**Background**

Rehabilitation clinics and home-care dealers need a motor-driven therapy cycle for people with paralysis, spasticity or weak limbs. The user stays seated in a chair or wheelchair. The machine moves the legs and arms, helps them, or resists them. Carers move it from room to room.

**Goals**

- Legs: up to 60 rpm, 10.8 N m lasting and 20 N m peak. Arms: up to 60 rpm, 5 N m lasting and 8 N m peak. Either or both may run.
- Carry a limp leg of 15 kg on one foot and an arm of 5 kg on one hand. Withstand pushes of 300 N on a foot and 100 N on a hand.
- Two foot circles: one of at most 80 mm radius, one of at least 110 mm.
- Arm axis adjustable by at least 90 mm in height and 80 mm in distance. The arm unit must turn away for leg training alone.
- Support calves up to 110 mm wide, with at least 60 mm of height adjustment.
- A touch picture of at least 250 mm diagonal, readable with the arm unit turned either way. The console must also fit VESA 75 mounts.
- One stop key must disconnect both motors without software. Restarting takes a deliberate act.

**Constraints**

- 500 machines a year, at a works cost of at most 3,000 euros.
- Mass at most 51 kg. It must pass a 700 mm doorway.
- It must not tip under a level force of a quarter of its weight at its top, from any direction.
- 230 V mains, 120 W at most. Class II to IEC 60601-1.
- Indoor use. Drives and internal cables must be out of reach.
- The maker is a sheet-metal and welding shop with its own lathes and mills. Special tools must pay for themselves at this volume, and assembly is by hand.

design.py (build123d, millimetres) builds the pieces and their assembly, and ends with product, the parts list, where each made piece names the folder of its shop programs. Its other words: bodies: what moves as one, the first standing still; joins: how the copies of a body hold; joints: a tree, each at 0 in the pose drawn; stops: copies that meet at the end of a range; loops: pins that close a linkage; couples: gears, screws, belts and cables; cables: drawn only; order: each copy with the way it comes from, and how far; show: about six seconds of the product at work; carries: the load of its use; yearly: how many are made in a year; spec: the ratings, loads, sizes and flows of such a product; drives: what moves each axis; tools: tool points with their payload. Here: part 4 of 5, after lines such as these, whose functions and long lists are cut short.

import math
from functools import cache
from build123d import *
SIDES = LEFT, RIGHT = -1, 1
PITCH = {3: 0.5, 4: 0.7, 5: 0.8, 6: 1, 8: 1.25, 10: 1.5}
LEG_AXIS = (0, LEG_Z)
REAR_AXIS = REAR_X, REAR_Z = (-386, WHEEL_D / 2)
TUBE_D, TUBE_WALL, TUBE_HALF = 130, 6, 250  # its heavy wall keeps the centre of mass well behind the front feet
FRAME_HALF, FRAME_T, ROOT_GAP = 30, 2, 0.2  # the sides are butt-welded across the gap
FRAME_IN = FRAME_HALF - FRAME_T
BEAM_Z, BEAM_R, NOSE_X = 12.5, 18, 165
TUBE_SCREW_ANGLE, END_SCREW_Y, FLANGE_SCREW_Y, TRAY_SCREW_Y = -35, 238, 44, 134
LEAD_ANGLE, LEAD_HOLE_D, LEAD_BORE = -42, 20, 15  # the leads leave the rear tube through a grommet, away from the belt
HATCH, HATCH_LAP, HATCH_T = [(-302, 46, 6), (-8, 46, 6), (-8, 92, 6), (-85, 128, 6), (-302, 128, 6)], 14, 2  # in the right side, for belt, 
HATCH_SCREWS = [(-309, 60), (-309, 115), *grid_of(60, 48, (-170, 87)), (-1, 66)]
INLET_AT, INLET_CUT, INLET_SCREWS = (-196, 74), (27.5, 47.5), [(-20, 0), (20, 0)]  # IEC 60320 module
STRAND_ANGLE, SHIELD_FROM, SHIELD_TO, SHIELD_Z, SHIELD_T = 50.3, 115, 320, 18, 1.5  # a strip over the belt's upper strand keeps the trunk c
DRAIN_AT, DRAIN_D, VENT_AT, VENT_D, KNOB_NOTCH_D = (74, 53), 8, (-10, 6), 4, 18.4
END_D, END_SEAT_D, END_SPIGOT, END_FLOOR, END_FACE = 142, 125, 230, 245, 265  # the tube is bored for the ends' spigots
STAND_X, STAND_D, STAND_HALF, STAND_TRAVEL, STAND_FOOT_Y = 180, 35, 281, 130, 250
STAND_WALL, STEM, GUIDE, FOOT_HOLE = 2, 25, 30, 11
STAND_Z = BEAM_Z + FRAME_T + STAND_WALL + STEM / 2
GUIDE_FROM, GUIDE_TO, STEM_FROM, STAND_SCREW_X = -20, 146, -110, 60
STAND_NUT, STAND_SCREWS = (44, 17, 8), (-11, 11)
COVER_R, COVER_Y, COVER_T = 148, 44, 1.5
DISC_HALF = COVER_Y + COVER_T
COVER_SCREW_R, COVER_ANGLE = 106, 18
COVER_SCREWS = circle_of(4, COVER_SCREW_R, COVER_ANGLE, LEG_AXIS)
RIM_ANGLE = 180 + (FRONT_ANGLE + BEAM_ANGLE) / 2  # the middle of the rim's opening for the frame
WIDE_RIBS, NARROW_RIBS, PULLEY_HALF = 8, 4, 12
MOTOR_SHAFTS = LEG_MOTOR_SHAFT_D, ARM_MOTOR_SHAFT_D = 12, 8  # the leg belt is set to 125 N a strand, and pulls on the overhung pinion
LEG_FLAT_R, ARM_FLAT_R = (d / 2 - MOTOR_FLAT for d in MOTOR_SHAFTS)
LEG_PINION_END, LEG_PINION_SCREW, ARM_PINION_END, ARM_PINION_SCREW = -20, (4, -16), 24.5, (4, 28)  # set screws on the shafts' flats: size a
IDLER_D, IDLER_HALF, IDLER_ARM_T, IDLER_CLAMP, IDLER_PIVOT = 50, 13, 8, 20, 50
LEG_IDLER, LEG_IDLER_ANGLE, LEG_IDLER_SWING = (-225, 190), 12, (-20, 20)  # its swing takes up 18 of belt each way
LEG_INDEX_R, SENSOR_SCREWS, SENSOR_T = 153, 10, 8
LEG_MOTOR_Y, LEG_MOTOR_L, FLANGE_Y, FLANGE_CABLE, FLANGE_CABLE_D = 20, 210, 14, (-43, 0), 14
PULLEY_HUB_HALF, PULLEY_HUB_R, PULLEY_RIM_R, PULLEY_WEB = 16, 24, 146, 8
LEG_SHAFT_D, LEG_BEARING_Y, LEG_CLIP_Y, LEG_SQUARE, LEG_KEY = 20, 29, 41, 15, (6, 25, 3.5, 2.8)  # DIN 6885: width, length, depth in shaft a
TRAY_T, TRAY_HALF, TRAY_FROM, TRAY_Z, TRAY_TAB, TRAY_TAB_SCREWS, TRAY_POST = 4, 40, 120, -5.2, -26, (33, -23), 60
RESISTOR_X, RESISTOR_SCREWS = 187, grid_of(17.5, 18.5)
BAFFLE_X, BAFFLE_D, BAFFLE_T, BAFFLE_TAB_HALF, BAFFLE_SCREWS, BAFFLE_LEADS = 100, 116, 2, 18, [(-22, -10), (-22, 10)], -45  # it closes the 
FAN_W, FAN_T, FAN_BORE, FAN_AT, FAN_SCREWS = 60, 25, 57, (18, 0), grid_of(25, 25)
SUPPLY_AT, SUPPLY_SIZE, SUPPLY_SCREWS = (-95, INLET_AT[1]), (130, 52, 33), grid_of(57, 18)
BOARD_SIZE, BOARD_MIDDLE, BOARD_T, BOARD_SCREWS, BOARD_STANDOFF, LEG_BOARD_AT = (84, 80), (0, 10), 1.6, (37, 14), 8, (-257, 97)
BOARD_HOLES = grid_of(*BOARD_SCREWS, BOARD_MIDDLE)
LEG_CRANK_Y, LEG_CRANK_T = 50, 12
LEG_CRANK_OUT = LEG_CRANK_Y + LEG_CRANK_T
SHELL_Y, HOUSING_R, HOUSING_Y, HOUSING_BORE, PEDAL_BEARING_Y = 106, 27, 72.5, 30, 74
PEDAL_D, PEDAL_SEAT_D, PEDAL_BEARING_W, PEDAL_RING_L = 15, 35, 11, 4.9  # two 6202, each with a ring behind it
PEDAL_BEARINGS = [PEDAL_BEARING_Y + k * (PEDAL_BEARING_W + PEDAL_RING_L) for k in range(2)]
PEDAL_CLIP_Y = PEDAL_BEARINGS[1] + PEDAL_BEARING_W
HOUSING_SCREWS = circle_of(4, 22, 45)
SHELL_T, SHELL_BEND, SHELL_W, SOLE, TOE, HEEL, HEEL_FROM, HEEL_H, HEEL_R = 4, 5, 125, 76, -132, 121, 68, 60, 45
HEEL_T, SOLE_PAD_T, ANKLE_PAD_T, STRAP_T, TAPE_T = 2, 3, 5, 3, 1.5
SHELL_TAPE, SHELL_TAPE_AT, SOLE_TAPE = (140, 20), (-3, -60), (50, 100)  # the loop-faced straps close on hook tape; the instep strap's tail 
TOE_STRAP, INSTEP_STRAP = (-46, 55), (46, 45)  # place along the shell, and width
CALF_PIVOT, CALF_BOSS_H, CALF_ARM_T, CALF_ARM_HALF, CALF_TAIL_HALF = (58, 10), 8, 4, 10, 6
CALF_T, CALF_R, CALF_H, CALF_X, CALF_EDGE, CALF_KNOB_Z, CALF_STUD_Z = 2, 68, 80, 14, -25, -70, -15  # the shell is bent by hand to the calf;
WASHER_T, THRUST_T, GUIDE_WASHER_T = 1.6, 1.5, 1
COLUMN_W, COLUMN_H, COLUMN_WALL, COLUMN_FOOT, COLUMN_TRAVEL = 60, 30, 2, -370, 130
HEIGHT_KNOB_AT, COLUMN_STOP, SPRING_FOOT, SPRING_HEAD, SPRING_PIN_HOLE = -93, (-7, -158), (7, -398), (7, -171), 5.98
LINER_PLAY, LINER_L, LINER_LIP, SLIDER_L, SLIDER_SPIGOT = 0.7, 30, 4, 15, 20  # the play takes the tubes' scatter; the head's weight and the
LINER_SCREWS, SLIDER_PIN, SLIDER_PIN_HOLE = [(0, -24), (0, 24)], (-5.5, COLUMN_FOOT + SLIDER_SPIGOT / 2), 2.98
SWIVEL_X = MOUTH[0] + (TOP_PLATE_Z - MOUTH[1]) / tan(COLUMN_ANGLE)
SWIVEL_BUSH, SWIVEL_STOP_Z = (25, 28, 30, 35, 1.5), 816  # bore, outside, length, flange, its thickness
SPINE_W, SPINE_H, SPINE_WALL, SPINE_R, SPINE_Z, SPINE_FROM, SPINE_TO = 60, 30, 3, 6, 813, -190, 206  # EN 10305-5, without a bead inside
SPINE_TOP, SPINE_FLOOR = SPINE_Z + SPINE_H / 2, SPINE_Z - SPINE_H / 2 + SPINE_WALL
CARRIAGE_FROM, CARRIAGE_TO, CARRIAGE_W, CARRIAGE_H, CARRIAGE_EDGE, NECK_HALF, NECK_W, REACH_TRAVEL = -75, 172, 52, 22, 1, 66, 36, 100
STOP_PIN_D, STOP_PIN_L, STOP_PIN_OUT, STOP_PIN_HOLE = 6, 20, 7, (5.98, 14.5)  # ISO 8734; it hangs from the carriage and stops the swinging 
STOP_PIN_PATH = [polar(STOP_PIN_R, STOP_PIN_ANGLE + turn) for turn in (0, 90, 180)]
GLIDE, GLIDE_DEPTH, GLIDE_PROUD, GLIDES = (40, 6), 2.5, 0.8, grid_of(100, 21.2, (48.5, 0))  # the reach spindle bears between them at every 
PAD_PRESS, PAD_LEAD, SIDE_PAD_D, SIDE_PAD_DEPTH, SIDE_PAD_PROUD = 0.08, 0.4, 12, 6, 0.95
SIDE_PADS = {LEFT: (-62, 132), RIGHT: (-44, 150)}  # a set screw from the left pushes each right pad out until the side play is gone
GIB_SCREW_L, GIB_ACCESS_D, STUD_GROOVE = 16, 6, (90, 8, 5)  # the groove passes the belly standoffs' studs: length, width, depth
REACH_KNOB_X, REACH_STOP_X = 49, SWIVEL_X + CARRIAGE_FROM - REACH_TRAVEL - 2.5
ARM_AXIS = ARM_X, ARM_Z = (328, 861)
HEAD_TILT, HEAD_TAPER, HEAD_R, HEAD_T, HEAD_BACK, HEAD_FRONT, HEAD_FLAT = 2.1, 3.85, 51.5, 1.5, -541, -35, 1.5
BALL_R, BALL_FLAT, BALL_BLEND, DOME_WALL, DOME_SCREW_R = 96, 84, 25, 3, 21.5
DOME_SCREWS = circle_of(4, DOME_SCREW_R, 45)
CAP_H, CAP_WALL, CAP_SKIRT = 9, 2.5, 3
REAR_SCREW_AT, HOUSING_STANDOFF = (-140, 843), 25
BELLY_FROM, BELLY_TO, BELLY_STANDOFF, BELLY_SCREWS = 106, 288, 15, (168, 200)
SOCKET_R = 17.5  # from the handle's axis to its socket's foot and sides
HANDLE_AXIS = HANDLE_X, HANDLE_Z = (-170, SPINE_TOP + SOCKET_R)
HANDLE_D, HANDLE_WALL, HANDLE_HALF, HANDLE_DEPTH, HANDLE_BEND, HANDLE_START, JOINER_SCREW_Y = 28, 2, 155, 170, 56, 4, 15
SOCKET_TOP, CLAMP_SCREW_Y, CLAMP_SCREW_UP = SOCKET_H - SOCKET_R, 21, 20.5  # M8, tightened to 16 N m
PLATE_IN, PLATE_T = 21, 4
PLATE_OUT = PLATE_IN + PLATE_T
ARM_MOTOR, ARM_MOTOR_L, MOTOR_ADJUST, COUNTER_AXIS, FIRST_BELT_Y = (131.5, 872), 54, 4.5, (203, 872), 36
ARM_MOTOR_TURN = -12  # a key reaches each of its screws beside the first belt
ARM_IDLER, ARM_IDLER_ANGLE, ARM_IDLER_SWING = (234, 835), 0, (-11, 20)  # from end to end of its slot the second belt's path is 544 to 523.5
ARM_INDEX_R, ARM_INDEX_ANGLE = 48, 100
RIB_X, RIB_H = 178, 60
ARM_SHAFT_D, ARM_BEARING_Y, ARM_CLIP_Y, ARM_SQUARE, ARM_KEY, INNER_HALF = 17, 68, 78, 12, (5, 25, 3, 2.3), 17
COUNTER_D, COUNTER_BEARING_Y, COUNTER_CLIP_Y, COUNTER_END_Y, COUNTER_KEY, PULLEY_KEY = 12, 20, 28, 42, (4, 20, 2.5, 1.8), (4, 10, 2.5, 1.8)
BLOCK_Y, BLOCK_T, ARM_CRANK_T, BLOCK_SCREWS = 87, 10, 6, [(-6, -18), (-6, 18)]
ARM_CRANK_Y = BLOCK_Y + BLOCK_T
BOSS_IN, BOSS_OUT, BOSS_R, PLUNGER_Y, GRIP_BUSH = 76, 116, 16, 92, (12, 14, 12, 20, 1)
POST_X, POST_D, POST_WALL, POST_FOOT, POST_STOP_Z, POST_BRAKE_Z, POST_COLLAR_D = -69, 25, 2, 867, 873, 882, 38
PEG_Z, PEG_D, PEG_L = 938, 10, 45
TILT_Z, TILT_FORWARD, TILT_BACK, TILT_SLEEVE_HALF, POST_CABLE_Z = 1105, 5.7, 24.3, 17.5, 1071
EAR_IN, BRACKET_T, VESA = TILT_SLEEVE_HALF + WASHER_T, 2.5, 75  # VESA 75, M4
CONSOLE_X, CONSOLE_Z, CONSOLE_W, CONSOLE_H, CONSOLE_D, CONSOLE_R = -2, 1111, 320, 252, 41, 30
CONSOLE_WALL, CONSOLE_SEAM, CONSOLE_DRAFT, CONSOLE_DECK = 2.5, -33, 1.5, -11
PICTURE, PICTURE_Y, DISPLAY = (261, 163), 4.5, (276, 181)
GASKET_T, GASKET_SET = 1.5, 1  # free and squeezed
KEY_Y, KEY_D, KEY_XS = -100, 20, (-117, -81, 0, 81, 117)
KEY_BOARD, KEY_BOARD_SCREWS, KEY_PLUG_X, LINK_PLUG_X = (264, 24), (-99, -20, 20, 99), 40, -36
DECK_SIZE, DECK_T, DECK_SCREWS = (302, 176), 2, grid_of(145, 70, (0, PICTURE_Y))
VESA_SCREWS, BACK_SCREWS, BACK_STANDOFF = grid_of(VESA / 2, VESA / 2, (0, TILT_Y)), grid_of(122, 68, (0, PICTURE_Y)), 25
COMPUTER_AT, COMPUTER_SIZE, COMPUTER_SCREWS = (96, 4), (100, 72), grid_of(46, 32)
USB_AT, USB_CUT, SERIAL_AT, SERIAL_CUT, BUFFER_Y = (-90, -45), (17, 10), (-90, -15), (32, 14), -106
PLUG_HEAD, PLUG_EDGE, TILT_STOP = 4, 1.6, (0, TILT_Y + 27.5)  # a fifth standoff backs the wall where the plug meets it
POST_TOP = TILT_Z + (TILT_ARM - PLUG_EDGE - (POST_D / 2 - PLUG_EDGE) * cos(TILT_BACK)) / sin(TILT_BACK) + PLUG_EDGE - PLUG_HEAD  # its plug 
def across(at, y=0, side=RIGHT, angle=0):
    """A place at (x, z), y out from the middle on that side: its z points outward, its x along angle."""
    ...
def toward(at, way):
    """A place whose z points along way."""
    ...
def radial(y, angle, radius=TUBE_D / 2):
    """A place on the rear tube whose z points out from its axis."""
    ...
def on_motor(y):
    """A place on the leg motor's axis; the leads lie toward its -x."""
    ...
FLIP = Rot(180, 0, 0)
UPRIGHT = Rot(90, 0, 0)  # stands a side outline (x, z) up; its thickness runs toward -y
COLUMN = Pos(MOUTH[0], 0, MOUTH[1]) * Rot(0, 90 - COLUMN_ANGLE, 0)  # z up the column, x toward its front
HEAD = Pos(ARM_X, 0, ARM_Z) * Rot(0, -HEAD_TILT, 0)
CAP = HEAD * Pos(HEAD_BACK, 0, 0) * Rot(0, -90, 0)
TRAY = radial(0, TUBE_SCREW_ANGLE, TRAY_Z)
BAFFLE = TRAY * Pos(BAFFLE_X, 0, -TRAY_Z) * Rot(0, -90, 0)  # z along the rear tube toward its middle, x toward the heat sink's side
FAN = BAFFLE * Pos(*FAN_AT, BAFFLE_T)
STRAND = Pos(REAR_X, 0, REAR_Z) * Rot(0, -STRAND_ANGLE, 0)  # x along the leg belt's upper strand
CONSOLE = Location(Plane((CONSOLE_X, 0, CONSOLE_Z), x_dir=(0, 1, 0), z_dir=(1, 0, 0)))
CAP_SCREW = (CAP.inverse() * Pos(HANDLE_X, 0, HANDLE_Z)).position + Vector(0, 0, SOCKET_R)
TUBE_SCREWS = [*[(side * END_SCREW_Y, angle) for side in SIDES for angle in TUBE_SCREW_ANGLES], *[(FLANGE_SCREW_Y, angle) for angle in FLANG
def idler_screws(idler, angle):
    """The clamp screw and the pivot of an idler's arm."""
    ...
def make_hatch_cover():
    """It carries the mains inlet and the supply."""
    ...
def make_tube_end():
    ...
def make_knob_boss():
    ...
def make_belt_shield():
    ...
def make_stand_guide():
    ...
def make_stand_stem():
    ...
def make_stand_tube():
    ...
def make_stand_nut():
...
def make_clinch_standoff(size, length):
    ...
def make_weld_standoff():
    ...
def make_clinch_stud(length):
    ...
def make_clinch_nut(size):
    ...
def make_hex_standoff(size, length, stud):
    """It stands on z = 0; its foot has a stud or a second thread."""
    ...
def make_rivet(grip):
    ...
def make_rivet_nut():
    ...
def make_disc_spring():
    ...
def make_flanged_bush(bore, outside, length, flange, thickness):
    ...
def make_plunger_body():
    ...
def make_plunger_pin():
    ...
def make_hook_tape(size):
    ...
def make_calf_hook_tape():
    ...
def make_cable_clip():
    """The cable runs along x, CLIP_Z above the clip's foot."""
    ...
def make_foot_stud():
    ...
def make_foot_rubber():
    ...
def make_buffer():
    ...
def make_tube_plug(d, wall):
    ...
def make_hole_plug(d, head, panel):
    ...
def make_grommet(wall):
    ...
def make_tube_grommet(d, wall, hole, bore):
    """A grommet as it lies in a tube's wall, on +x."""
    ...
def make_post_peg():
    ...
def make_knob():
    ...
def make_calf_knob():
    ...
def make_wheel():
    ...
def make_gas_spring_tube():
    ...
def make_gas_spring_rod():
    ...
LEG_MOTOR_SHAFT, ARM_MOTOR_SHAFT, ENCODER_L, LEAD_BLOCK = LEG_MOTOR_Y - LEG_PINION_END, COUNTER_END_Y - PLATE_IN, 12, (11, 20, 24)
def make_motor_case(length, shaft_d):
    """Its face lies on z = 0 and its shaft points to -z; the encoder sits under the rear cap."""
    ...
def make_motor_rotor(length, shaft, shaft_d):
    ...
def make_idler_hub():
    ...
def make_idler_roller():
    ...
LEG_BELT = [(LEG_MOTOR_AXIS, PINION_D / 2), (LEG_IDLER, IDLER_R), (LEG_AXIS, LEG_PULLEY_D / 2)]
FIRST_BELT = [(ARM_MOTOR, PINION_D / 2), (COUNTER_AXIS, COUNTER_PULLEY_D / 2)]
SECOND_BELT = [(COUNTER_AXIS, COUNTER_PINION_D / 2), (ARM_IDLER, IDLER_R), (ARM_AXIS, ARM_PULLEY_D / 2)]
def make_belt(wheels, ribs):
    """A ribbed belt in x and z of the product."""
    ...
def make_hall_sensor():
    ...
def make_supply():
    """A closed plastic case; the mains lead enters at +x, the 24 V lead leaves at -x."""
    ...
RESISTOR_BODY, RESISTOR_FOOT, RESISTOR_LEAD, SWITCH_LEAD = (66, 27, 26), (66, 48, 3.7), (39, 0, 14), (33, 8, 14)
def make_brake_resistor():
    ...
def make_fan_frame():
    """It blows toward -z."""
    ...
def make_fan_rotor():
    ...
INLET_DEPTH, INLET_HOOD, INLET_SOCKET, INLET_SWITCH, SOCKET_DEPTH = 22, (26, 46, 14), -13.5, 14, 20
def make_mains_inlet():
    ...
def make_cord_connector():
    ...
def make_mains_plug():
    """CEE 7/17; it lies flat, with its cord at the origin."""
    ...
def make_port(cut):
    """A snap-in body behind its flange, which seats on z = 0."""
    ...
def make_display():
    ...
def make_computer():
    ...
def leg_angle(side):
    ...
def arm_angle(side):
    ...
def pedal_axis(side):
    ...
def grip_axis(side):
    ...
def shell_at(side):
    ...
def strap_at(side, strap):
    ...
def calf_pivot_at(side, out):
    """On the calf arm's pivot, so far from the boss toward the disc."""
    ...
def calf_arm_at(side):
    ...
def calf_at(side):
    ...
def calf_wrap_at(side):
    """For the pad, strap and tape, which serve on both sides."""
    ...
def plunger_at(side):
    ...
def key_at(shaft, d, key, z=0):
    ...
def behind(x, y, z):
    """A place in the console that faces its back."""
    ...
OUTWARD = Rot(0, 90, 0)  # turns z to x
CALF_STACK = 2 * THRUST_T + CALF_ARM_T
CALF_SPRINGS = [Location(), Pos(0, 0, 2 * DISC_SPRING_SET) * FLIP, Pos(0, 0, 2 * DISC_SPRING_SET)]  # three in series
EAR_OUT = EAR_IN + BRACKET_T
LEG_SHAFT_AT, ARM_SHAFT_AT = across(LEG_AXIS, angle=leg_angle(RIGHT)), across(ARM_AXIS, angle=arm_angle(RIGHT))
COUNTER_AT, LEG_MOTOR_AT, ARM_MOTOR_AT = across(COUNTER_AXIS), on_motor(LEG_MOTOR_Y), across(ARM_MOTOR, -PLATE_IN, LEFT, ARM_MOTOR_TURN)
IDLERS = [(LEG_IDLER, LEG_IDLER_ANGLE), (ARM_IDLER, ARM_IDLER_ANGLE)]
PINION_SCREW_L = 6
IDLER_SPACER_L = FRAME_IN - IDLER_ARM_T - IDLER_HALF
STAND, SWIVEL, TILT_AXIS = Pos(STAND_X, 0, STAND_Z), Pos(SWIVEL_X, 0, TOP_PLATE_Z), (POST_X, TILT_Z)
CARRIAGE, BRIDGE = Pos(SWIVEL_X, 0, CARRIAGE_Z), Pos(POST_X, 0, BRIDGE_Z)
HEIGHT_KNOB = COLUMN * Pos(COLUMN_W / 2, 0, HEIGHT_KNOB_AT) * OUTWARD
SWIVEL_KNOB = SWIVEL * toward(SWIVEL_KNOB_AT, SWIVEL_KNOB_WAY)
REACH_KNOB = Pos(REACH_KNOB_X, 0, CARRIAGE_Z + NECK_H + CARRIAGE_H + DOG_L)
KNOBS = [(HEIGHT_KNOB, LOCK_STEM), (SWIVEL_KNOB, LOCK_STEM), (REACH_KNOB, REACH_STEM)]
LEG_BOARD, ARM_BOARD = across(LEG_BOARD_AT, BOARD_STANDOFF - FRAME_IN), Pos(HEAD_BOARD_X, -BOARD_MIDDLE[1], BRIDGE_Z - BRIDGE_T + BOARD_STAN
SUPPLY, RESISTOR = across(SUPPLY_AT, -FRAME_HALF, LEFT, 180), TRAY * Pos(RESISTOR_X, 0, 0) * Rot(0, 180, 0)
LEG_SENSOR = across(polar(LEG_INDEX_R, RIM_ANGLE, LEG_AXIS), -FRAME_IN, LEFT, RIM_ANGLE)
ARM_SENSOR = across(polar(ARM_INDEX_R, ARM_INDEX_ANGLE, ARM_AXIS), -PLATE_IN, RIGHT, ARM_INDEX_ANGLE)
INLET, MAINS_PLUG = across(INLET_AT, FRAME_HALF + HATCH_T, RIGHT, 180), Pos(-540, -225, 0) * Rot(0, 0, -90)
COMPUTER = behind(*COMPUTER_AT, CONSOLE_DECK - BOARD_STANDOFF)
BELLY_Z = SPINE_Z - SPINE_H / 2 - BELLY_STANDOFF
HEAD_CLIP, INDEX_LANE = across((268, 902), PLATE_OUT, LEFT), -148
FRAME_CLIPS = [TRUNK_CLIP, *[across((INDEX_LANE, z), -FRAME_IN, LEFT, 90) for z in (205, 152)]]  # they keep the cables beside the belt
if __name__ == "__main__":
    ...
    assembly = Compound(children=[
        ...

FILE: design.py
        Pos(GUIDE_FROM, 0, BEAM_Z + FRAME_T + GUIDE / 2) * make_stand_guide(),  # Stand guide-1
        STRAND * Pos(SHIELD_FROM, -FRAME_IN, SHIELD_Z) * make_belt_shield(),  # Belt shield-1
        *[place * make_cable_clip() for place in FRAME_CLIPS],  # Frame clip
        across(REAR_AXIS, angle=LEAD_ANGLE) * make_tube_grommet(TUBE_D, TUBE_WALL, LEAD_HOLE_D, LEAD_BORE),  # Tube grommet-1
        *[across(at, FRAME_IN, side) * make_clinch_standoff(4, COVER_Y - FRAME_IN) for side in SIDES for at in COVER_SCREWS],  # Cover standoff
        *[across(DRAIN_AT, FRAME_HALF, side) * make_hole_plug(DRAIN_D, 11, FRAME_T) for side in SIDES],  # Drain plug
        *[across(REAR_AXIS, 0, side, TUBE_SCREW_ANGLE) * make_tube_end() for side in SIDES],  # Tube end
        *[radial(y, angle) * make_button_screw(5, 14) for y, angle in TUBE_SCREWS],  # Tube screw
        *[across(REAR_AXIS, 0, side) * make_wheel() for side in SIDES],  # Wheel
        *[across(REAR_AXIS, END_FACE, side) * make_shoulder_screw(12) for side in SIDES],  # Wheel axle

        Pos(GUIDE_TO, 0, STAND_Z) * make_nose_bush(),  # Nose bush-1
        STAND * make_stand_stem(),  # Stand stem-1
        STAND * make_stand_tube(),  # Stand tube-1
        Pos(STAND_SCREW_X, 0, STAND_Z - STEM / 2 + STAND_WALL) * make_stand_nut(),  # Stand nut-1
        *[Pos(STAND_SCREW_X + x, 0, BEAM_Z) * FLIP * make_button_screw(8, 16) for x in STAND_SCREWS],  # Stand screw
        *[STAND * across((0, 0), STAND_HALF, side) * make_tube_plug(STAND_D, STAND_WALL) for side in SIDES],  # Stand plug
        *[STAND * Pos(0, side * STAND_FOOT_Y, -STAND_D / 2) * FLIP * make_rivet_nut() for side in SIDES],  # Rivet nut
        *[STAND * Pos(0, side * STAND_FOOT_Y, -STAND_D / 2 - 1.5) * make_foot_stud() for side in SIDES],  # Foot stud
        *[STAND * Pos(0, side * STAND_FOOT_Y, -STAND_D / 2 - 1.5) * make_foot_rubber() for side in SIDES],  # Foot rubber

        on_motor(0) * make_motor_flange(),  # Motor flange-1
        LEG_MOTOR_AT * make_motor_case(LEG_MOTOR_L, LEG_MOTOR_SHAFT_D),  # Leg motor-1
        LEG_MOTOR_AT * make_motor_rotor(LEG_MOTOR_L, LEG_MOTOR_SHAFT, LEG_MOTOR_SHAFT_D),  # Leg motor rotor-1
        *[on_motor(FLANGE_Y) * Pos(at) * FLIP * make_sunk_screw(5, 14) for at in MOTOR_SCREWS],  # Leg motor screw
        on_motor(0) * make_leg_pinion(),  # Leg pinion-1
        on_motor(LEG_PINION_SCREW[1]) * OUTWARD * Pos(0, 0, LEG_FLAT_R + PINION_SCREW_L) * make_set_screw(LEG_PINION_SCREW[0], PINION_SCREW_L),  # Leg pinion screw-1
        UPRIGHT * make_belt(LEG_BELT, WIDE_RIBS),  # Leg belt-1
        *[across(at, wall - IDLER_ARM_T, RIGHT, angle) * make_idler_arm() for (at, angle), wall in zip(IDLERS, (FRAME_IN, PLATE_IN))],  # Idler arm
        *[across(at) * make_idler_hub() for at, angle in IDLERS],  # Idler hub
        *[across(at) * make_idler_roller() for at, angle in IDLERS],  # Idler roller
        across(LEG_IDLER, IDLER_HALF, LEFT) * make_button_screw(6, 40),  # Leg idler bolt-1
        across(LEG_IDLER, IDLER_HALF) * make_ring(6.4, 12, IDLER_SPACER_L),  # Idler spacer-1
        *[across(at, FRAME_HALF) * make_button_screw(6, 10) for at in idler_screws(*IDLERS[0])],  # Leg idler screw
        LEG_SHAFT_AT * make_leg_shaft(),  # Leg shaft-1
        key_at(LEG_SHAFT_AT, LEG_SHAFT_D, LEG_KEY) * make_parallel_key(LEG_KEY),  # Leg key-1
        LEG_SHAFT_AT * make_leg_pulley(),  # Leg pulley-1
        *[place * make_pin(6, 3) for place in (LEG_SHAFT_AT * Pos(LEG_INDEX_R, 0, PULLEY_HALF - 3), ARM_SHAFT_AT * Pos(ARM_INDEX_R, 0, -PULLEY_HALF))],  # Index magnet
        *[place * make_hall_sensor() for place in (LEG_SENSOR, ARM_SENSOR)],  # Index sensor
        *[place * Pos(0, side * SENSOR_SCREWS, -wall) * FLIP * make_button_screw(3, 8) for place, wall in ((LEG_SENSOR, FRAME_T), (ARM_SENSOR, PLATE_T)) for side in SIDES],  # Sensor screw
        *[across(LEG_AXIS, PULLEY_HUB_HALF, side) * make_leg_spacer() for side in SIDES],  # Leg spacer
        *[across(LEG_AXIS, LEG_BEARING_Y, side) * make_inner_ring(6004) for side in SIDES],  # Leg bearing inner ring
        *[across(LEG_AXIS, LEG_BEARING_Y, side) * make_outer_ring(6004) for side in SIDES],  # Leg bearing outer ring
        *[across(LEG_AXIS, LEG_CLIP_Y, side) * make_circlip(LEG_SHAFT_D) for side in SIDES],  # Leg circlip
        *[across(LEG_AXIS, 0, side, RIM_ANGLE) * make_disc_rim() for side in SIDES],  # Disc rim
        *[across(LEG_AXIS, COVER_Y, side, COVER_ANGLE) * make_disc_cover() for side in SIDES],  # Disc cover
        *[across(at, DISC_HALF, side) * make_button_screw(4, 8) for side in SIDES for at in COVER_SCREWS],  # Cover screw

        TRAY * make_tray(),  # Tray-1
        *[TRAY * Pos(END_FLOOR - TRAY_T, side * TRAY_TAB_SCREWS[0], TRAY_TAB_SCREWS[1] - TRAY_Z) * Rot(0, -90, 0) * make_button_screw(4, 10) for side in SIDES],  # Tray screw
        TRAY * Pos(TRAY_SCREW_Y, 0, 0) * make_clinch_stud(15),  # Tray stud-1
        TRAY * Pos(TRAY_SCREW_Y, 0, TRAY_T) * make_hex_standoff(5, TRAY_POST, False),  # Tray post-1
        RESISTOR * make_brake_resistor(),  # Brake resistor-1
        *[RESISTOR * Pos(*at, RESISTOR_FOOT[2]) * make_button_screw(4, 16) for at in RESISTOR_SCREWS],  # Resistor screw
        TRAY * Pos(RESISTOR_X, 0, TRAY_T) * make_heat_sink(),  # Heat sink-1
        BAFFLE * make_fan_baffle(),  # Fan baffle-1
        *[BAFFLE * Pos(*at, -TRAY_T) * FLIP * make_clinch_nut(4) for at in BAFFLE_SCREWS],  # Baffle nut
        *[BAFFLE * Pos(*at, BAFFLE_T) * make_button_screw(4, 10) for at in BAFFLE_SCREWS],  # Baffle screw
        BAFFLE * Pos(BAFFLE_LEADS, 0, BAFFLE_T) * make_grommet(BAFFLE_T),  # Baffle grommet-1
        FAN * make_fan_frame(),  # Fan-1
        FAN * make_fan_rotor(),  # Fan rotor-1

        *[FAN * Pos(*at, -BAFFLE_T) * FLIP * make_fan_screw() for at in FAN_SCREWS],  # Fan screw
        LEG_BOARD * make_drive_board(),  # Leg drive board-1
        *[LEG_BOARD * Pos(*at, -BOARD_STANDOFF) * make_weld_standoff() for at in BOARD_HOLES],  # Weld standoff
        *[LEG_BOARD * Pos(*at, BOARD_T) * make_button_screw(3, 6) for at in BOARD_HOLES],  # Leg board screw
        ARM_BOARD * make_drive_board(),  # Arm drive board-1
        *[place * Pos(*at, -BOARD_STANDOFF) * make_clinch_standoff(3, BOARD_STANDOFF) for place, holes in ((ARM_BOARD, BOARD_HOLES), (COMPUTER, COMPUTER_SCREWS)) for at in holes],  # Board standoff
        *[place * Pos(*at, BOARD_T) * make_button_screw(3, 8) for place, holes in ((ARM_BOARD, BOARD_HOLES), (COMPUTER, COMPUTER_SCREWS)) for at in holes],  # Board screw
        Pos(0, FRAME_HALF + HATCH_T, 0) * UPRIGHT * make_hatch_cover(),  # Hatch cover-1
        *[across(at, FRAME_IN) * FLIP * make_clinch_nut(4) for at in HATCH_SCREWS],  # Hatch nut
        *[across(at, FRAME_HALF + HATCH_T) * make_button_screw(4, 8) for at in HATCH_SCREWS],  # Hatch screw
        SUPPLY * make_supply(),  # Power supply-1
        *[SUPPLY * Pos(*at, -HATCH_T) * FLIP * make_button_screw(3, 6) for at in SUPPLY_SCREWS],  # Supply screw
        INLET * make_mains_inlet(),  # Mains inlet-1
        *[INLET * Pos(*at, -HATCH_T) * FLIP * make_clinch_nut(3) for at in INLET_SCREWS],  # Inlet nut
        *[INLET * Pos(*at, 3) * make_sunk_screw(3, 8) for at in INLET_SCREWS],  # Inlet screw
        INLET * Pos(0, INLET_SOCKET, 0) * make_cord_connector(),  # Cord connector-1
        MAINS_PLUG * make_mains_plug(),  # Mains plug-1

        across(LEG_AXIS, LEG_CRANK_Y, LEFT, leg_angle(LEFT)) * make_left_leg_crank(),  # Left leg crank-1
        across(LEG_AXIS, LEG_CRANK_Y, RIGHT, leg_angle(RIGHT)) * make_right_leg_crank(),  # Right leg crank-1
        *[across(LEG_AXIS, LEG_CRANK_OUT, side) * make_ring(8.4, 24, LARGE_WASHER_T) for side in SIDES],  # Crank washer
        *[across(LEG_AXIS, LEG_CRANK_OUT + LARGE_WASHER_T, side) * make_button_screw(8, 16) for side in SIDES],  # Leg crank bolt
        across(pedal_axis(LEFT), 0, LEFT) * make_left_pedal_spindle(),  # Left pedal spindle-1
        across(pedal_axis(RIGHT), 0, RIGHT) * make_right_pedal_spindle(),  # Right pedal spindle-1
        *[shell_at(side) * across((0, 0), -SHELL_Y, side) * make_pedal_housing() for side in SIDES],  # Pedal housing
        *[across(pedal_axis(side), y, side) * make_inner_ring(6202) for side in SIDES for y in PEDAL_BEARINGS],  # Pedal bearing inner ring
        *[across(pedal_axis(side), y, side) * make_outer_ring(6202) for side in SIDES for y in PEDAL_BEARINGS],  # Pedal bearing outer ring
        *[across(pedal_axis(side), y + PEDAL_BEARING_W, side) * make_pedal_ring() for side in SIDES for y in PEDAL_BEARINGS],  # Pedal ring
        *[across(pedal_axis(side), PEDAL_CLIP_Y, side) * make_circlip(PEDAL_D) for side in SIDES],  # Pedal circlip
        shell_at(LEFT) * make_left_foot_shell(),  # Left foot shell-1
        shell_at(RIGHT) * make_right_foot_shell(),  # Right foot shell-1
        *[shell_at(side) * Pos(0, side * SHELL_W / 2, SHELL_FOOT) * make_heel_band() for side in SIDES],  # Heel band
        *[shell_at(side) * Pos(0, side * SHELL_W / 2, -SOLE) * make_sole_pad() for side in SIDES],  # Sole pad
        *[shell_at(side) * across(at, SHELL_T, side) * make_sunk_screw(4, 12) for side in SIDES for at in HOUSING_SCREWS],  # Shell screw
        *[shell_at(side) * Pos(0, side * (SHELL_T + ANKLE_PAD_T / 2), 0) * UPRIGHT * make_ankle_pad() for side in SIDES],  # Ankle pad
        *[strap_at(side, TOE_STRAP) * make_toe_strap() for side in SIDES],  # Toe strap
        *[strap_at(side, INSTEP_STRAP) * make_instep_strap() for side in SIDES],  # Instep strap
        *[shell_at(side) * across(at, 0, -side) * make_rivet(SHELL_T + STRAP_T) for side in SIDES for at in STRAP_RIVETS],  # Strap rivet
        *[shell_at(side) * across(SHELL_TAPE_AT, SHELL_W, side) * make_hook_tape(SHELL_TAPE) for side in SIDES],  # Shell hook tape
        *[shell_at(side) * Pos(INSTEP_STRAP[0], side * SHELL_W / 2, SHELL_FOOT) * FLIP * make_hook_tape(SOLE_TAPE) for side in SIDES],  # Sole hook tape
        *[calf_pivot_at(side, -CALF_BOSS_H) * make_calf_boss() for side in SIDES],  # Calf boss
        *[calf_pivot_at(side, 0) * make_shoulder_screw(8) for side in SIDES],  # Calf pivot
        *[calf_pivot_at(side, out) * make_ring(8.2, 20, THRUST_T) for side in SIDES for out in (0, CALF_STACK - THRUST_T)],  # Calf friction washer
        *[calf_pivot_at(side, CALF_STACK) * place * make_disc_spring() for side in SIDES for place in CALF_SPRINGS],  # Calf disc spring
        *[calf_arm_at(side) * Pos(0, -side * CALF_ARM_T / 2, 0) * UPRIGHT * make_calf_arm() for side in SIDES],  # Calf arm
        calf_at(LEFT) * make_left_calf_shell(),  # Left calf shell-1
        calf_at(RIGHT) * make_right_calf_shell(),  # Right calf shell-1
        *[calf_wrap_at(side) * Pos(0, CALF_R, 0) * make_calf_pad() for side in SIDES],  # Calf pad
        *[calf_wrap_at(side) * make_calf_strap() for side in SIDES],  # Calf strap
        *[calf_at(side) * across(at, STRAP_T, -side) * make_rivet(CALF_T + STRAP_T) for side in SIDES for at in CALF_RIVETS],  # Calf rivet
        *[calf_wrap_at(side) * make_calf_hook_tape() for side in SIDES],  # Calf hook tape
        *[calf_at(side) * across((0, CALF_KNOB_Z), CALF_T, side) * make_clinch_nut(5) for side in SIDES],  # Calf nut
        *[calf_at(side) * across((0, CALF_STUD_Z), -CALF_T, -side) * make_clinch_stud(15) for side in SIDES],  # Calf stud
        *[calf_at(side) * across((0, CALF_STUD_Z), CALF_ARM_T, -side) * make_ring(5.3, 10, GUIDE_WASHER_T) for side in SIDES],  # Calf guide washer
        *[calf_at(side) * across((0, CALF_STUD_Z), CALF_ARM_T + GUIDE_WASHER_T, -side) * make_lock_nut(5) for side in SIDES],  # Calf guide nut
        *[calf_at(side) * across((0, CALF_KNOB_Z), CALF_ARM_T, -side) * make_calf_knob() for side in SIDES],  # Calf knob

        COLUMN * make_column_liner(),  # Column liner-1
        *[COLUMN * Pos(*at, LINER_LIP) * make_button_screw(3, 8) for at in LINER_SCREWS],  # Liner screw
        COLUMN * make_inner_column(),  # Inner column-1
        COLUMN * Pos(0, 0, COLUMN_FOOT) * make_column_slider(),  # Column slider-1
        COLUMN * across(SLIDER_PIN, -COLUMN_H / 2) * make_pin(3, COLUMN_H),  # Slider pin-1
        COLUMN * across(SPRING_HEAD, angle=-90) * make_gas_spring_tube(),  # Gas spring tube-1
        COLUMN * across(SPRING_FOOT, angle=90) * make_gas_spring_rod(),  # Gas spring rod-1
        COLUMN * across(SPRING_HEAD, -COLUMN_H / 2) * make_pin(6, COLUMN_H),  # Gas spring pin-1
        *[COLUMN * across(SPRING_HEAD, 3, side) * make_ring(6.4, 12, 10) for side in SIDES],  # Gas spring spacer
        COLUMN * across(SPRING_FOOT, FRAME_HALF) * make_button_screw(6, 50),  # Gas spring screw-1
        COLUMN * across(COLUMN_STOP, FRAME_HALF) * make_button_screw(6, 20),  # Column stop screw-1
        HEIGHT_KNOB * make_lock_spindle(),  # Lock spindle-1
        SWIVEL_KNOB * make_swivel_spindle(),  # Swivel spindle-1
        REACH_KNOB * make_reach_spindle(),  # Reach spindle-1
        *[place * Pos(0, 0, stem) * make_knob() for place, stem in KNOBS],  # Knob
        SWIVEL * make_top_plate(),  # Top plate-1
        SWIVEL * make_swivel_pin(),  # Swivel pin-1
        SWIVEL_KNOB * make_swivel_boss(),  # Swivel boss-1
        CARRIAGE * FLIP * make_flanged_bush(*SWIVEL_BUSH),  # Swivel bush-1
        CARRIAGE * make_carriage(),  # Carriage-1
        across((SWIVEL_X, SWIVEL_STOP_Z), CARRIAGE_W / 2) * make_set_screw(6, 20),  # Swivel stop screw-1
        CARRIAGE * Pos(*STOP_PIN_PATH[0], -STOP_PIN_OUT) * make_pin(STOP_PIN_D, STOP_PIN_L),  # Swivel stop pin-1
        *[CARRIAGE * Pos(*at, NECK_H) * face * make_glide_pad() for face in (FLIP, Pos(0, 0, CARRIAGE_H)) for at in GLIDES],  # Glide pad
        *[CARRIAGE * across((x, SIDE_PAD_Z), CARRIAGE_W / 2, side) * make_side_pad() for side in SIDES for x in SIDE_PADS[side]],  # Side pad
        *[CARRIAGE * across((x, SIDE_PAD_Z), GIB_SCREW_L + SIDE_PAD_DEPTH - CARRIAGE_W / 2, LEFT) * make_set_screw(8, GIB_SCREW_L) for x in SIDE_PADS[RIGHT]],  # Gib screw

        Pos(SWIVEL_X, 0, SPINE_Z) * make_head_spine(),  # Head spine-1
        across((REACH_STOP_X, SPINE_Z), SPINE_W / 2) * make_button_screw(5, 12),  # Reach stop screw-1
        Pos(REACH_KNOB_X, 0, SPINE_TOP) * make_knob_boss(),  # Head knob boss-1
        BRIDGE * make_bridge(),  # Bridge-1
        Pos(ARM_X, -PLATE_IN, ARM_Z) * UPRIGHT * make_left_drive_plate(),  # Left drive plate-1
        Pos(ARM_X, PLATE_OUT, ARM_Z) * UPRIGHT * make_right_drive_plate(),  # Right drive plate-1
        Location(Plane((RIB_X, 0, SPINE_TOP + RIB_H / 2), x_dir=(0, 1, 0), z_dir=(1, 0, 0))) * make_drive_rib(),  # Drive rib-1
        *[across(ARM_AXIS, 0, side, HEAD_TILT) * make_arm_hub() for side in SIDES],  # Arm hub
        *[across(COUNTER_AXIS, 0, side) * make_counter_cup() for side in SIDES],  # Counter cup
        across(HANDLE_AXIS, 0, LEFT) * make_handle_socket(),  # Handle socket-1
        Pos(POST_X, 0, 0) * make_post_socket(),  # Post socket-1
        ARM_MOTOR_AT * make_motor_case(ARM_MOTOR_L, ARM_MOTOR_SHAFT_D),  # Arm motor-1
        ARM_MOTOR_AT * make_motor_rotor(ARM_MOTOR_L, ARM_MOTOR_SHAFT, ARM_MOTOR_SHAFT_D),  # Arm motor rotor-1
        *[across(ARM_MOTOR, PLATE_OUT, RIGHT, ARM_MOTOR_TURN) * Pos(at) * make_button_screw(5, 12) for at in MOTOR_SCREWS],  # Arm motor screw
        across(ARM_MOTOR) * make_arm_pinion(),  # Arm pinion-1
        across(ARM_MOTOR, ARM_PINION_SCREW[1]) * OUTWARD * Pos(0, 0, ARM_FLAT_R + PINION_SCREW_L) * make_set_screw(ARM_PINION_SCREW[0], PINION_SCREW_L),  # Arm pinion screw-1
        Pos(0, FIRST_BELT_Y, 0) * UPRIGHT * make_belt(FIRST_BELT, NARROW_RIBS),  # First arm belt-1
        UPRIGHT * make_belt(SECOND_BELT, WIDE_RIBS),  # Second arm belt-1
        HEAD_CLIP * make_cable_clip(),  # Cable clip-1
        across(ARM_IDLER, IDLER_HALF, LEFT) * make_ring(6.4, 12, WASHER_T),  # Idler washer-1
        across(ARM_IDLER, IDLER_HALF + WASHER_T, LEFT) * make_button_screw(6, 35),  # Arm idler bolt-1
        *[across(at, PLATE_OUT) * make_button_screw(6, 10) for at in idler_screws(*IDLERS[1])],  # Arm idler screw
        COUNTER_AT * make_counter_shaft(),  # Counter shaft-1
        COUNTER_AT * make_counter_pinion(),  # Counter pinion-1
        COUNTER_AT * make_counter_pulley(),  # Counter pulley-1
        key_at(COUNTER_AT, COUNTER_D, COUNTER_KEY) * make_parallel_key(COUNTER_KEY),  # Pinion key-1
        key_at(COUNTER_AT, COUNTER_D, PULLEY_KEY, PULLEY_KEY_Y) * make_parallel_key(PULLEY_KEY),  # Pulley key-1
        *[across(COUNTER_AXIS, INNER_HALF, side) * make_counter_spacer() for side in SIDES],  # Counter spacer
        *[across(COUNTER_AXIS, COUNTER_BEARING_Y, side) * make_inner_ring(6001) for side in SIDES],  # Counter bearing inner ring
        *[across(COUNTER_AXIS, COUNTER_BEARING_Y, side) * make_outer_ring(6001) for side in SIDES],  # Counter bearing outer ring
        *[across(COUNTER_AXIS, y, side) * make_circlip(COUNTER_D) for side, y in ((LEFT, COUNTER_CLIP_Y), (RIGHT, COUNTER_END_Y))],  # Counter circlip
        ARM_SHAFT_AT * make_arm_shaft(),  # Arm shaft-1
        key_at(ARM_SHAFT_AT, ARM_SHAFT_D, ARM_KEY) * make_parallel_key(ARM_KEY),  # Arm key-1
        ARM_SHAFT_AT * make_arm_pulley(),  # Arm pulley-1
        *[across(ARM_AXIS, INNER_HALF, side) * make_arm_spacer() for side in SIDES],  # Arm spacer
        *[across(ARM_AXIS, ARM_BEARING_Y, side) * make_inner_ring(6003) for side in SIDES],  # Arm bearing inner ring
        *[across(ARM_AXIS, ARM_BEARING_Y, side) * make_outer_ring(6003) for side in SIDES],  # Arm bearing outer ring
        *[across(ARM_AXIS, ARM_CLIP_Y, side) * make_circlip(ARM_SHAFT_D) for side in SIDES],  # Arm circlip

        *[across(REAR_SCREW_AT, PLATE_OUT, side) * make_hex_standoff(4, HOUSING_STANDOFF, True) for side in SIDES],  # Housing standoff
        *[housing_boss_at(side) * make_housing_boss() for side in SIDES],  # Housing boss
        HEAD * make_head_housing(),  # Head housing-1
        *[place * make_button_screw(4, 8) for side in SIDES for place in (across(REAR_SCREW_AT, HEAD_R, side), front_screw_at(side))],  # Housing screw
        *[Pos(x, 0, BELLY_Z + BELLY_STANDOFF) * FLIP * make_hex_standoff(4, BELLY_STANDOFF, True) for x in BELLY_SCREWS],  # Belly standoff
        Pos(BELLY_FROM, 0, BELLY_Z) * FLIP * make_belly_strip(),  # Belly strip-1
        *[Pos(x, 0, BELLY_Z - HEAD_T) * FLIP * make_button_screw(4, 8) for x in BELLY_SCREWS],  # Belly screw
        *[across(ARM_AXIS, 0, side, HEAD_TILT) * make_dome() for side in SIDES],  # Dome
        *[across(ARM_AXIS, BALL_FLAT, side, HEAD_TILT) * Pos(at) * make_button_screw(3, 8) for side in SIDES for at in DOME_SCREWS],  # Dome screw
        CAP * make_end_cap(),  # End cap-1
        CAP * Pos(CAP_SCREW.X, 0, CAP_SCREW.Z + CAP_WALL) * make_button_screw(4, 6),  # Cap screw-1
        *[Pos(HANDLE_X, 0, HANDLE_Z) * Rot(90 - 90 * side, 0, 0) * make_handle_half() for side in SIDES],  # Handle half
        *[across(HANDLE_AXIS, 0, side) * make_handle_collar() for side in SIDES],  # Handle collar
        *[across((x, HANDLE_Z)) * make_handle_joiner() for x in (HANDLE_X, HANDLE_X - HANDLE_DEPTH)],  # Handle joiner
        *[toward((HANDLE_X - SOCKET_R, side * JOINER_SCREW_Y, HANDLE_Z), (-1, 0, 0)) * make_button_screw(5, 16) for side in SIDES],  # Handle screw
        *[toward((HANDLE_X - SOCKET_R, side * CLAMP_SCREW_Y, HANDLE_Z + CLAMP_SCREW_UP), (-1, 0, 0)) * make_cap_screw(8, 35) for side in SIDES],  # Handle clamp screw
        *[toward((HANDLE_X - HANDLE_DEPTH - HANDLE_D / 2, side * JOINER_SCREW_Y, HANDLE_Z), (-1, 0, 0)) * make_button_screw(5, 12) for side in SIDES],  # Joiner screw

        *[across(ARM_AXIS, BLOCK_Y, side, arm_angle(side)) * make_crank_block() for side in SIDES],  # Crank block
        *[across(ARM_AXIS, ARM_CRANK_Y, side, arm_angle(side)) * make_arm_crank() for side in SIDES],  # Arm crank
        *[across(ARM_AXIS, ARM_CRANK_Y + ARM_CRANK_T, side) * make_button_screw(6, 20) for side in SIDES],  # Arm crank bolt
        *[across(ARM_AXIS, ARM_CRANK_Y + ARM_CRANK_T, side, arm_angle(side)) * Pos(at) * make_button_screw(5, 16) for side in SIDES for at in BLOCK_SCREWS],  # Arm crank screw
        *[across(grip_axis(side), 0, side, arm_angle(side)) * make_grip_boss() for side in SIDES],  # Grip boss
        *[across(grip_axis(side), y, side) * turn * make_flanged_bush(*GRIP_BUSH) for side in SIDES for y, turn in ((BOSS_IN, FLIP), (BOSS_OUT, Location()))],  # Grip bush
        *[plunger_at(side) * make_plunger_body() for side in SIDES],  # Index plunger
        *[plunger_at(side) * make_plunger_pin() for side in SIDES],  # Plunger pin
        *[across(grip_axis(side), 0, side) * make_grip_spindle() for side in SIDES],  # Grip spindle
        *[across(grip_axis(side), 0, side) * make_hand_guard() for side in SIDES],  # Hand guard
        *[across(grip_axis(side), 0, side) * make_grip() for side in SIDES],  # Grip

        Pos(POST_X, 0, 0) * make_post_bush(),  # Post bush-1
        toward((POST_X - POST_D / 2 + POST_WALL - 8, 0, POST_STOP_Z), (-1, 0, 0)) * make_set_screw(5, 8),  # Post stop screw-1
        toward((POST_X - POST_D / 2, 0, POST_BRAKE_Z), (-1, 0, 0)) * make_brake_screw(),  # Post brake screw-1
        Pos(POST_X, 0, POST_FOOT) * make_screen_post(),  # Screen post-1
        Pos(POST_X, 0, POST_TOP) * make_tube_plug(POST_D, POST_WALL),  # Post plug-1
        Pos(POST_X, 0, POST_CABLE_Z) * make_tube_grommet(POST_D, POST_WALL, 12, 8),  # Post grommet-1
        across((POST_X, PEG_Z), POST_D / 2) * make_post_peg(),  # Post peg-1
        across((POST_X, PEG_Z), POST_D / 2, LEFT) * make_button_screw(5, 35),  # Peg screw-1
        across(TILT_AXIS) * make_tilt_sleeve(),  # Tilt sleeve-1
        *[across(TILT_AXIS, TILT_SLEEVE_HALF, side) * make_ring(8.4, 16, WASHER_T) for side in SIDES],  # Tilt friction washer
        *[across(TILT_AXIS, 0, side) * make_screen_bracket() for side in SIDES],  # Screen bracket
        *[across(TILT_AXIS, EAR_OUT, side) * make_ring(8.4, 16, WASHER_T) for side in SIDES],  # Tilt washer
        across(TILT_AXIS, EAR_OUT + WASHER_T, LEFT) * make_cap_screw(8, 60),  # Tilt bolt-1
        *[across(TILT_AXIS, EAR_OUT + WASHER_T + k * DISC_SPRING_T) * make_disc_spring() for k in range(2)],  # Tilt disc spring
        across(TILT_AXIS, EAR_OUT + WASHER_T + DISC_SPRING_T + DISC_SPRING_SET) * make_lock_nut(8),  # Tilt nut-1

        CONSOLE * make_console_front(),  # Console front-1

        CONSOLE * Pos(0, PICTURE_Y, -CONSOLE_WALL - GASKET_T) * make_display_gasket(),  # Display gasket-1
        CONSOLE * Pos(0, PICTURE_Y, CONSOLE_DECK) * make_display(),  # Touch display-1
        *[CONSOLE * Pos(x, KEY_Y, 0) * make_key() for x in KEY_XS[:2]],  # Yellow key
        CONSOLE * Pos(KEY_XS[2], KEY_Y, 0) * make_key(),  # Stop key-1
        *[CONSOLE * Pos(x, KEY_Y, 0) * make_key() for x in KEY_XS[3:]],  # Green key
        CONSOLE * Pos(0, KEY_Y, CONSOLE_DECK - BOARD_T) * make_key_board(),  # Key board-1
        *[behind(x, KEY_Y, CONSOLE_DECK - BOARD_T) * make_tapping_screw() for x in KEY_BOARD_SCREWS],  # Key board screw
        CONSOLE * Pos(0, 0, CONSOLE_DECK - DECK_T) * make_console_deck(),  # Console deck-1
        *[behind(*at, CONSOLE_DECK - DECK_T) * make_tapping_screw() for at in DECK_SCREWS],  # Deck screw
        *[behind(*at, CONSOLE_DECK) * make_clinch_standoff(4, CONSOLE_D + CONSOLE_DECK) for at in VESA_SCREWS],  # Bracket standoff
        *[behind(*at, CONSOLE_DECK) * make_clinch_standoff(4, BACK_STANDOFF) for at in (*BACK_SCREWS, TILT_STOP)],  # Back standoff
        COMPUTER * make_computer(),  # Computer-1
        CONSOLE * make_console_back(),  # Console back-1
        *[behind(*at, BACK_SEAT) * make_button_screw(4, 8) for at in BACK_SCREWS],  # Back screw
        *[behind(*at, -CONSOLE_D - BRACKET_T) * make_button_screw(4, 10) for at in VESA_SCREWS],  # Bracket screw
        behind(*USB_AT, -CONSOLE_D) * make_port(USB_CUT),  # USB socket-1
        behind(*SERIAL_AT, -CONSOLE_D) * make_port(SERIAL_CUT),  # Serial socket-1
        behind(0, POST_CABLE_Z - CONSOLE_Z, -CONSOLE_D) * make_grommet(CONSOLE_WALL),  # Console grommet-1
        CONSOLE * Pos(0, BUFFER_Y, -CONSOLE_D) * make_buffer(),  # Tilt buffer-1
    ])


# ---------------------------------------------------------------- product

WHITE, BLACK, GLOSS = "#f1eee8 paint", "#141414 paint", "#0c0c0c plastic"
STEEL, STRONG, SHEET, TURNED, SHAFT = "mild steel S235", "structural steel S355", "steel DC01", "free-cutting steel 11SMnPb30", "steel C45"
ALUMINIUM, ALUMINIUM_SHEET, ACETAL = "aluminium 6061-T6", "aluminium 5052-H32", "acetal (POM)"

MADE = [
    ("steel HC260LA", WHITE, ["Left frame side", "Right frame side"]),  # DC01 could yield in the necks beside the leg bearings
    (SHEET, WHITE, ["Hatch cover", "Sleeve plate", "Belt shield", "Screen bracket"]),
    (STEEL, WHITE, ["Rear tube", "Leg hub", "Column sleeve", "Gas spring seat", "Weld boss", "Column knob boss", "Stand guide", "Stand stem", "Stand tube", "Screen post", "Tilt sleeve"]),
    (STEEL, BLACK, ["Left foot shell", "Right foot shell", "Heel band", "Calf boss", "Head knob boss", "Left drive plate", "Right drive plate", "Drive rib", "Arm hub", "Counter cup",
                    "Housing boss", "Post socket", "Handle half", "Crank block", "Arm crank", "Grip boss", "Tube end"]),
    (STRONG, BLACK, ["Left leg crank", "Right leg crank", "Head spine", "Handle socket"]),
    ("spring steel", BLACK, ["Calf arm"]),
    (SHEET, BLACK, ["Bridge"]),
    (STEEL, "chrome", ["Inner column"]),
    (STRONG, "chrome", ["Top plate", "Swivel pin", "Swivel boss"]),
    (STEEL, "zinc steel", ["Stand nut", "Idler arm"]),
    (SHAFT, "blackened steel", ["Leg shaft", "Arm shaft", "Counter shaft", "Leg pinion", "Arm pinion", "Counter pinion", "Grip spindle"]),
    ("alloy steel 42CrMo4", "blackened steel", ["Left pedal spindle", "Right pedal spindle"]),  # bar as sold, quenched and tempered
    (TURNED, "blackened steel", ["Leg spacer", "Arm spacer", "Counter spacer", "Pedal ring", "Lock spindle", "Swivel spindle", "Reach spindle"]),
    (ALUMINIUM, "black anodised aluminium", ["Pedal housing"]),
    (ALUMINIUM, "aluminium", ["Motor flange", "Carriage", "Arm pulley", "Counter pulley", "Handle joiner"]),
    (ALUMINIUM_SHEET, BLACK, ["Left calf shell", "Right calf shell"]),
    (ALUMINIUM_SHEET, WHITE, ["Disc cover", "Head housing", "Belly strip"]),
    (ALUMINIUM_SHEET, "aluminium", ["Tray", "Fan baffle", "Console deck"]),
    ("aluminium 6063-T6", "aluminium", ["Heat sink"]),
    ("aluminium A356", "aluminium", ["Leg pulley"]),
    (ACETAL, GLOSS, ["Column liner", "Column slider", "Glide pad", "Side pad", "Handle collar", "Hand guard", "Grip", "Post bush"]),
    ("ABS", "#1a1a1a plastic", ["Disc rim", "Dome", "Nose bush"]),
    ("ABS", "#f1eee8 plastic", ["End cap"]),
    ("PC-ABS V0", "#f1eee8 plastic", ["Console front", "Console back"]),
    ("foam", "black foam", ["Sole pad", "Ankle pad", "Calf pad", "Display gasket"]),
    ("fabric", "black fabric", ["Toe strap", "Instep strap", "Calf strap"]),
    ("silicone", "#e8d21c plastic", ["Yellow key"]),
    ("silicone", "#e0301e plastic", ["Stop key"]),
    ("silicone", "#2c9a3c plastic", ["Green key"]),
    ("FR4", "green plastic", ["Leg drive board", "Arm drive board", "Key board"]),
]
FOLDERS = {"Column knob boss": "knob_boss", "Head knob boss": "knob_boss", "Yellow key": "key", "Stop key": "key", "Green key": "key"}

STANDARD = [
    ("ISO7380 M3x6", "zinc steel", ["Supply screw", "Leg board screw"]),
    ("ISO7380 M3x8", "blackened steel", ["Board screw", "Sensor screw", "Liner screw", "Dome screw"]),
    ("ISO7380 M4x6", WHITE, ["Cap screw"]),
    ("ISO7380 M4x8", WHITE, ["Cover screw", "Hatch screw", "Housing screw", "Belly screw", "Back screw"]),
    ("ISO7380 M4x10", "zinc steel", ["Bracket screw", "Tray screw", "Baffle screw"]),
    ("ISO7380 M4x16", "zinc steel", ["Resistor screw"]),
    ("ISO7380 M5x12", "blackened steel", ["Joiner screw"]),
    ("ISO7380 M5x12", "zinc steel", ["Reach stop screw", "Arm motor screw"]),
    ("ISO7380 M5x14", "zinc steel", ["Tube screw"]),
    ("ISO7380 M5x16", "blackened steel", ["Handle screw", "Arm crank screw"]),
    ("ISO7380 M5x35", WHITE, ["Peg screw"]),
    ("ISO7380 M6x10", "zinc steel", ["Leg idler screw", "Arm idler screw"]),
    ("ISO7380 M6x20", "zinc steel", ["Column stop screw", "Arm crank bolt"]),
    ("ISO7380 M6x35", "zinc steel", ["Arm idler bolt"]),
    ("ISO7380 M6x40", "zinc steel", ["Leg idler bolt"]),
    ("ISO7380 M6x50", "zinc steel", ["Gas spring screw"]),
    ("ISO7380 M8x16", "zinc steel", ["Stand screw", "Leg crank bolt"]),
    ("ISO10642 M3x8", "blackened steel", ["Inlet screw"]),
    ("ISO10642 M4x12", "blackened steel", ["Shell screw"]),
    ("ISO10642 M5x14", "zinc steel", ["Leg motor screw"]),
    ("ISO4762 M8x35", "zinc steel", ["Handle clamp screw"]),
    ("ISO4762 M8x60", "zinc steel", ["Tilt bolt"]),
    ("ISO4026 M4x6", "blackened steel", ["Leg pinion screw", "Arm pinion screw"]),
    ("ISO4026 M5x8", "blackened steel", ["Post stop screw"]),
    ("ISO4026 M6x20", "blackened steel", ["Swivel stop screw"]),
    ("ISO4026 M8x16", "blackened steel", ["Gib screw"]),
    ("ISO7040 M5", "blackened steel", ["Calf guide nut"]),
    ("ISO7040 M8", "zinc steel", ["Tilt nut"]),
    ("ISO7089 M6", "zinc steel", ["Idler washer"]),
    ("ISO7089 M8", "zinc steel", ["Tilt washer"]),
    ("NYLON M5", "black plastic", ["Calf guide washer"]),
    ("NYLON M8", "black plastic", ["Tilt friction washer"]),
    ("ISO2338 3x30", "steel", ["Slider pin"]),
    ("ISO2338 6x30", "steel", ["Gas spring pin"]),
    ("TAPPING 2.9x9.5", "zinc steel", ["Key board screw", "Deck screw"]),
    ("TAPPING 4.8x9.5", "zinc steel", ["Fan screw"]),
    ("RIVET 4x7", "blackened steel", ["Strap rivet"]),
    ("RIVET 4x5", "blackened steel", ["Calf rivet"]),
    ("STANDOFF M3x8", "zinc steel", ["Board standoff"]),
    ("STANDOFF M4x16", "zinc steel", ["Cover standoff"]),
    ("STANDOFF M4x25", "zinc steel", ["Back standoff"]),
    ("STANDOFF M4x30", "zinc steel", ["Bracket standoff"]),
    ("STUD M5x15", "zinc steel", ["Calf stud", "Tray stud"]),
    ("CLINCH M3", "zinc steel", ["Inlet nut"]),
    ("CLINCH M4", "zinc steel", ["Hatch nut", "Baffle nut"]),
    ("CLINCH M5", "zinc steel", ["Calf nut"]),
    ("BEARING 6004", "steel", ["Leg bearing inner ring", "Leg bearing outer ring"]),
    ("BEARING 6003", "steel", ["Arm bearing inner ring", "Arm bearing outer ring"]),
    ("BEARING 6202", "steel", ["Pedal bearing inner ring", "Pedal bearing outer ring"]),
    ("BEARING 6001", "steel", ["Counter bearing inner ring", "Counter bearing outer ring"]),
    ("MAGNET 6x3", "nickel", ["Index magnet"]),
    ("FOOT 10x3", "black rubber", ["Tilt buffer"]),
]


def thread(male, size, low, high, at=(0, 0), pitch=None):
    return {"male": male, "d": size, "pitch": pitch or PITCH[size], "from": [*at, low], "to": [*at, high]}


def unit(name, material, finish, grams, *threads, **more):
    return {"bought": name, "material": material, "finish": finish, "grams": grams, **({"threads": list(threads)} if threads else {}), **more}


def shoulder_screw(d, grams):
    length, size, threaded, *_ = SHOULDER_SCREWS[d]
    return unit(f"shoulder screw {d} x {length}, M{size}, ISO 7379, 12.9", "alloy steel 12.9", "blackened steel", grams, thread(True, size, 0, -threaded))


def circlip(d, grams):
    groove, thickness, *_ = CIRCLIPS[d]
    return unit(f"shaft circlip DIN 471 {d} x {thickness}, groove {groove} x {thickness + 0.1:.1f}", "spring steel", "blackened steel", grams, flexible=True)


def parallel_key(key, grams):
    return unit(f"parallel key DIN6885 A {key[0]} x {key[0]} x {key[1]}, steel C45", SHAFT, "steel", grams)


def studded_standoff(length, grams):
    return unit(f"brass spacer pillar M4 x {length} with stud 8, 7 across flats", "brass", "nickel", grams, thread(True, 4, 0, -STANDOFF_STUD), thread(False, 4, length, length - 10))


LEG_MOTOR = "permanent-magnet DC motor 80 x 210, 24 V 80 W, 0.8 N m at 950 rpm, peak 1.5 N m, shaft 12 for a radial load of 300 N, with thermal cut-out and open-collector encoder 2000 counts"
ARM_MOTOR_NAME = "permanent-magnet DC motor 80 x 54, 24 V 40 W, 0.32 N m at 1200 rpm, peak 0.6 N m, with thermal cut-out and open-collector encoder 2000 counts"
MOTOR_THREADS = [thread(False, 5, 0, 10, at) for at in MOTOR_SCREWS]
GAS_SPRING, IDLER, PLUNGER = "gas spring with eyes 6/15, stroke 150, length 365, 120 N", "belt idler 50 x 24 on two sealed ball bearings, bore 6", "index plunger M8x1, pin 4, travel 4, no rest position"
AXIAL_FAN = "axial fan 60 x 60 x 25, 24 V 2 W, 38 m3/h"
FOOT, DISC_SPRING = "rubber foot with stud 30 x 10, M8 x 20, 40 kg", "disc spring DIN 2093 A, 16 x 8.2 x 0.9, 1010 N"

UNITS = {
    "Leg motor": unit(LEG_MOTOR, "steel", "black paint", 3200, *MOTOR_THREADS),
    "Leg motor rotor": unit(LEG_MOTOR, "steel", "steel", 1960),
    "Arm motor": unit(ARM_MOTOR_NAME, "steel", "black paint", 1050, *MOTOR_THREADS),
    "Arm motor rotor": unit(ARM_MOTOR_NAME, "steel", "steel", 430),
    "Leg belt": unit("ribbed belt 8 PJ 1549", "rubber", "black rubber", 108),
    "First arm belt": unit("ribbed belt 4 PJ 305", "rubber", "black rubber", 11),
    "Second arm belt": unit("ribbed belt 8 PJ 533", "rubber", "black rubber", 37),
    "Idler hub": unit(IDLER, "steel", "steel", 35),
    "Idler roller": unit(IDLER, "steel", "steel", 130),
    "Idler spacer": unit("aluminium round spacer M6 x 7, plain, outside 12", "aluminium", "aluminium", 1.5),
    "Index sensor": unit("Hall sensor switch 5 V, flange mount 28 x 14 x 8", "PA6", "black plastic", 5, *[thread(False, 3, 0, SENSOR_T, (0, side * SENSOR_SCREWS)) for side in SIDES]),
    "Leg key": parallel_key(LEG_KEY, 6.7),
    "Arm key": parallel_key(ARM_KEY, 4.7),
    "Pinion key": parallel_key(COUNTER_KEY, 2.4),
    "Pulley key": parallel_key(PULLEY_KEY, 1.1),
    "Leg circlip": circlip(LEG_SHAFT_D, 1.3),
    "Arm circlip": circlip(ARM_SHAFT_D, 0.8),
    "Pedal circlip": circlip(PEDAL_D, 0.7),
    "Counter circlip": circlip(COUNTER_D, 0.5),
    "Crank washer": unit("large or penny washer ISO7093 M8, 24 x 2, zinc steel", "mild steel", "blackened steel", 6.2),
    "Calf friction washer": unit("bronze thrust washer 8 x 20 x 1.5", "phosphor bronze", "bronze", 3.4),
    "Shell hook tape": unit("self-adhesive hook tape 20 wide, cut to 140", "PA6", "black fabric", 1.5),
    "Sole hook tape": unit("self-adhesive hook tape 50 wide, cut to 100", "PA6", "black fabric", 2.7),
    "Calf hook tape": unit("self-adhesive hook tape 38 wide, cut to 145", "PA6", "black fabric", 3),
    "Frame clip": unit("weld-on cable clip 16 x 16, steel, for cables to 7", "mild steel", WHITE, 4.5),
    "Weld standoff": unit("weld stud with inside thread ISO 13918 IT, M3, 5 x 8", "mild steel", "steel", 0.9, thread(False, 3, BOARD_STANDOFF, 2)),
    "Cable clip": unit("self-adhesive cable clip 16 x 16, for cables to 7", "PA6", "black plastic", 0.7),
    "Calf disc spring": unit(DISC_SPRING, "spring steel 51CrV4", "blackened steel", 1.05, flexible=True),
    "Tilt disc spring": unit(DISC_SPRING, "spring steel 51CrV4", "blackened steel", 1.05, flexible=True),
    "Calf pivot": shoulder_screw(8, 11),
    "Wheel axle": shoulder_screw(12, 41),
    "Wheel": unit("transport wheel 150 x 34, polyamide, plain bore 12", "PA6", "#262626 plastic", 330),
    "Drain plug": unit("snap-in cover cap 8 mm, head 11", "PA6", "#f1eee8 plastic", 0.3),
    "Stand plug": unit("tube end plug for tube dia. 35 x 1-2.5", "polyethylene", "#262626 plastic", 5.5),
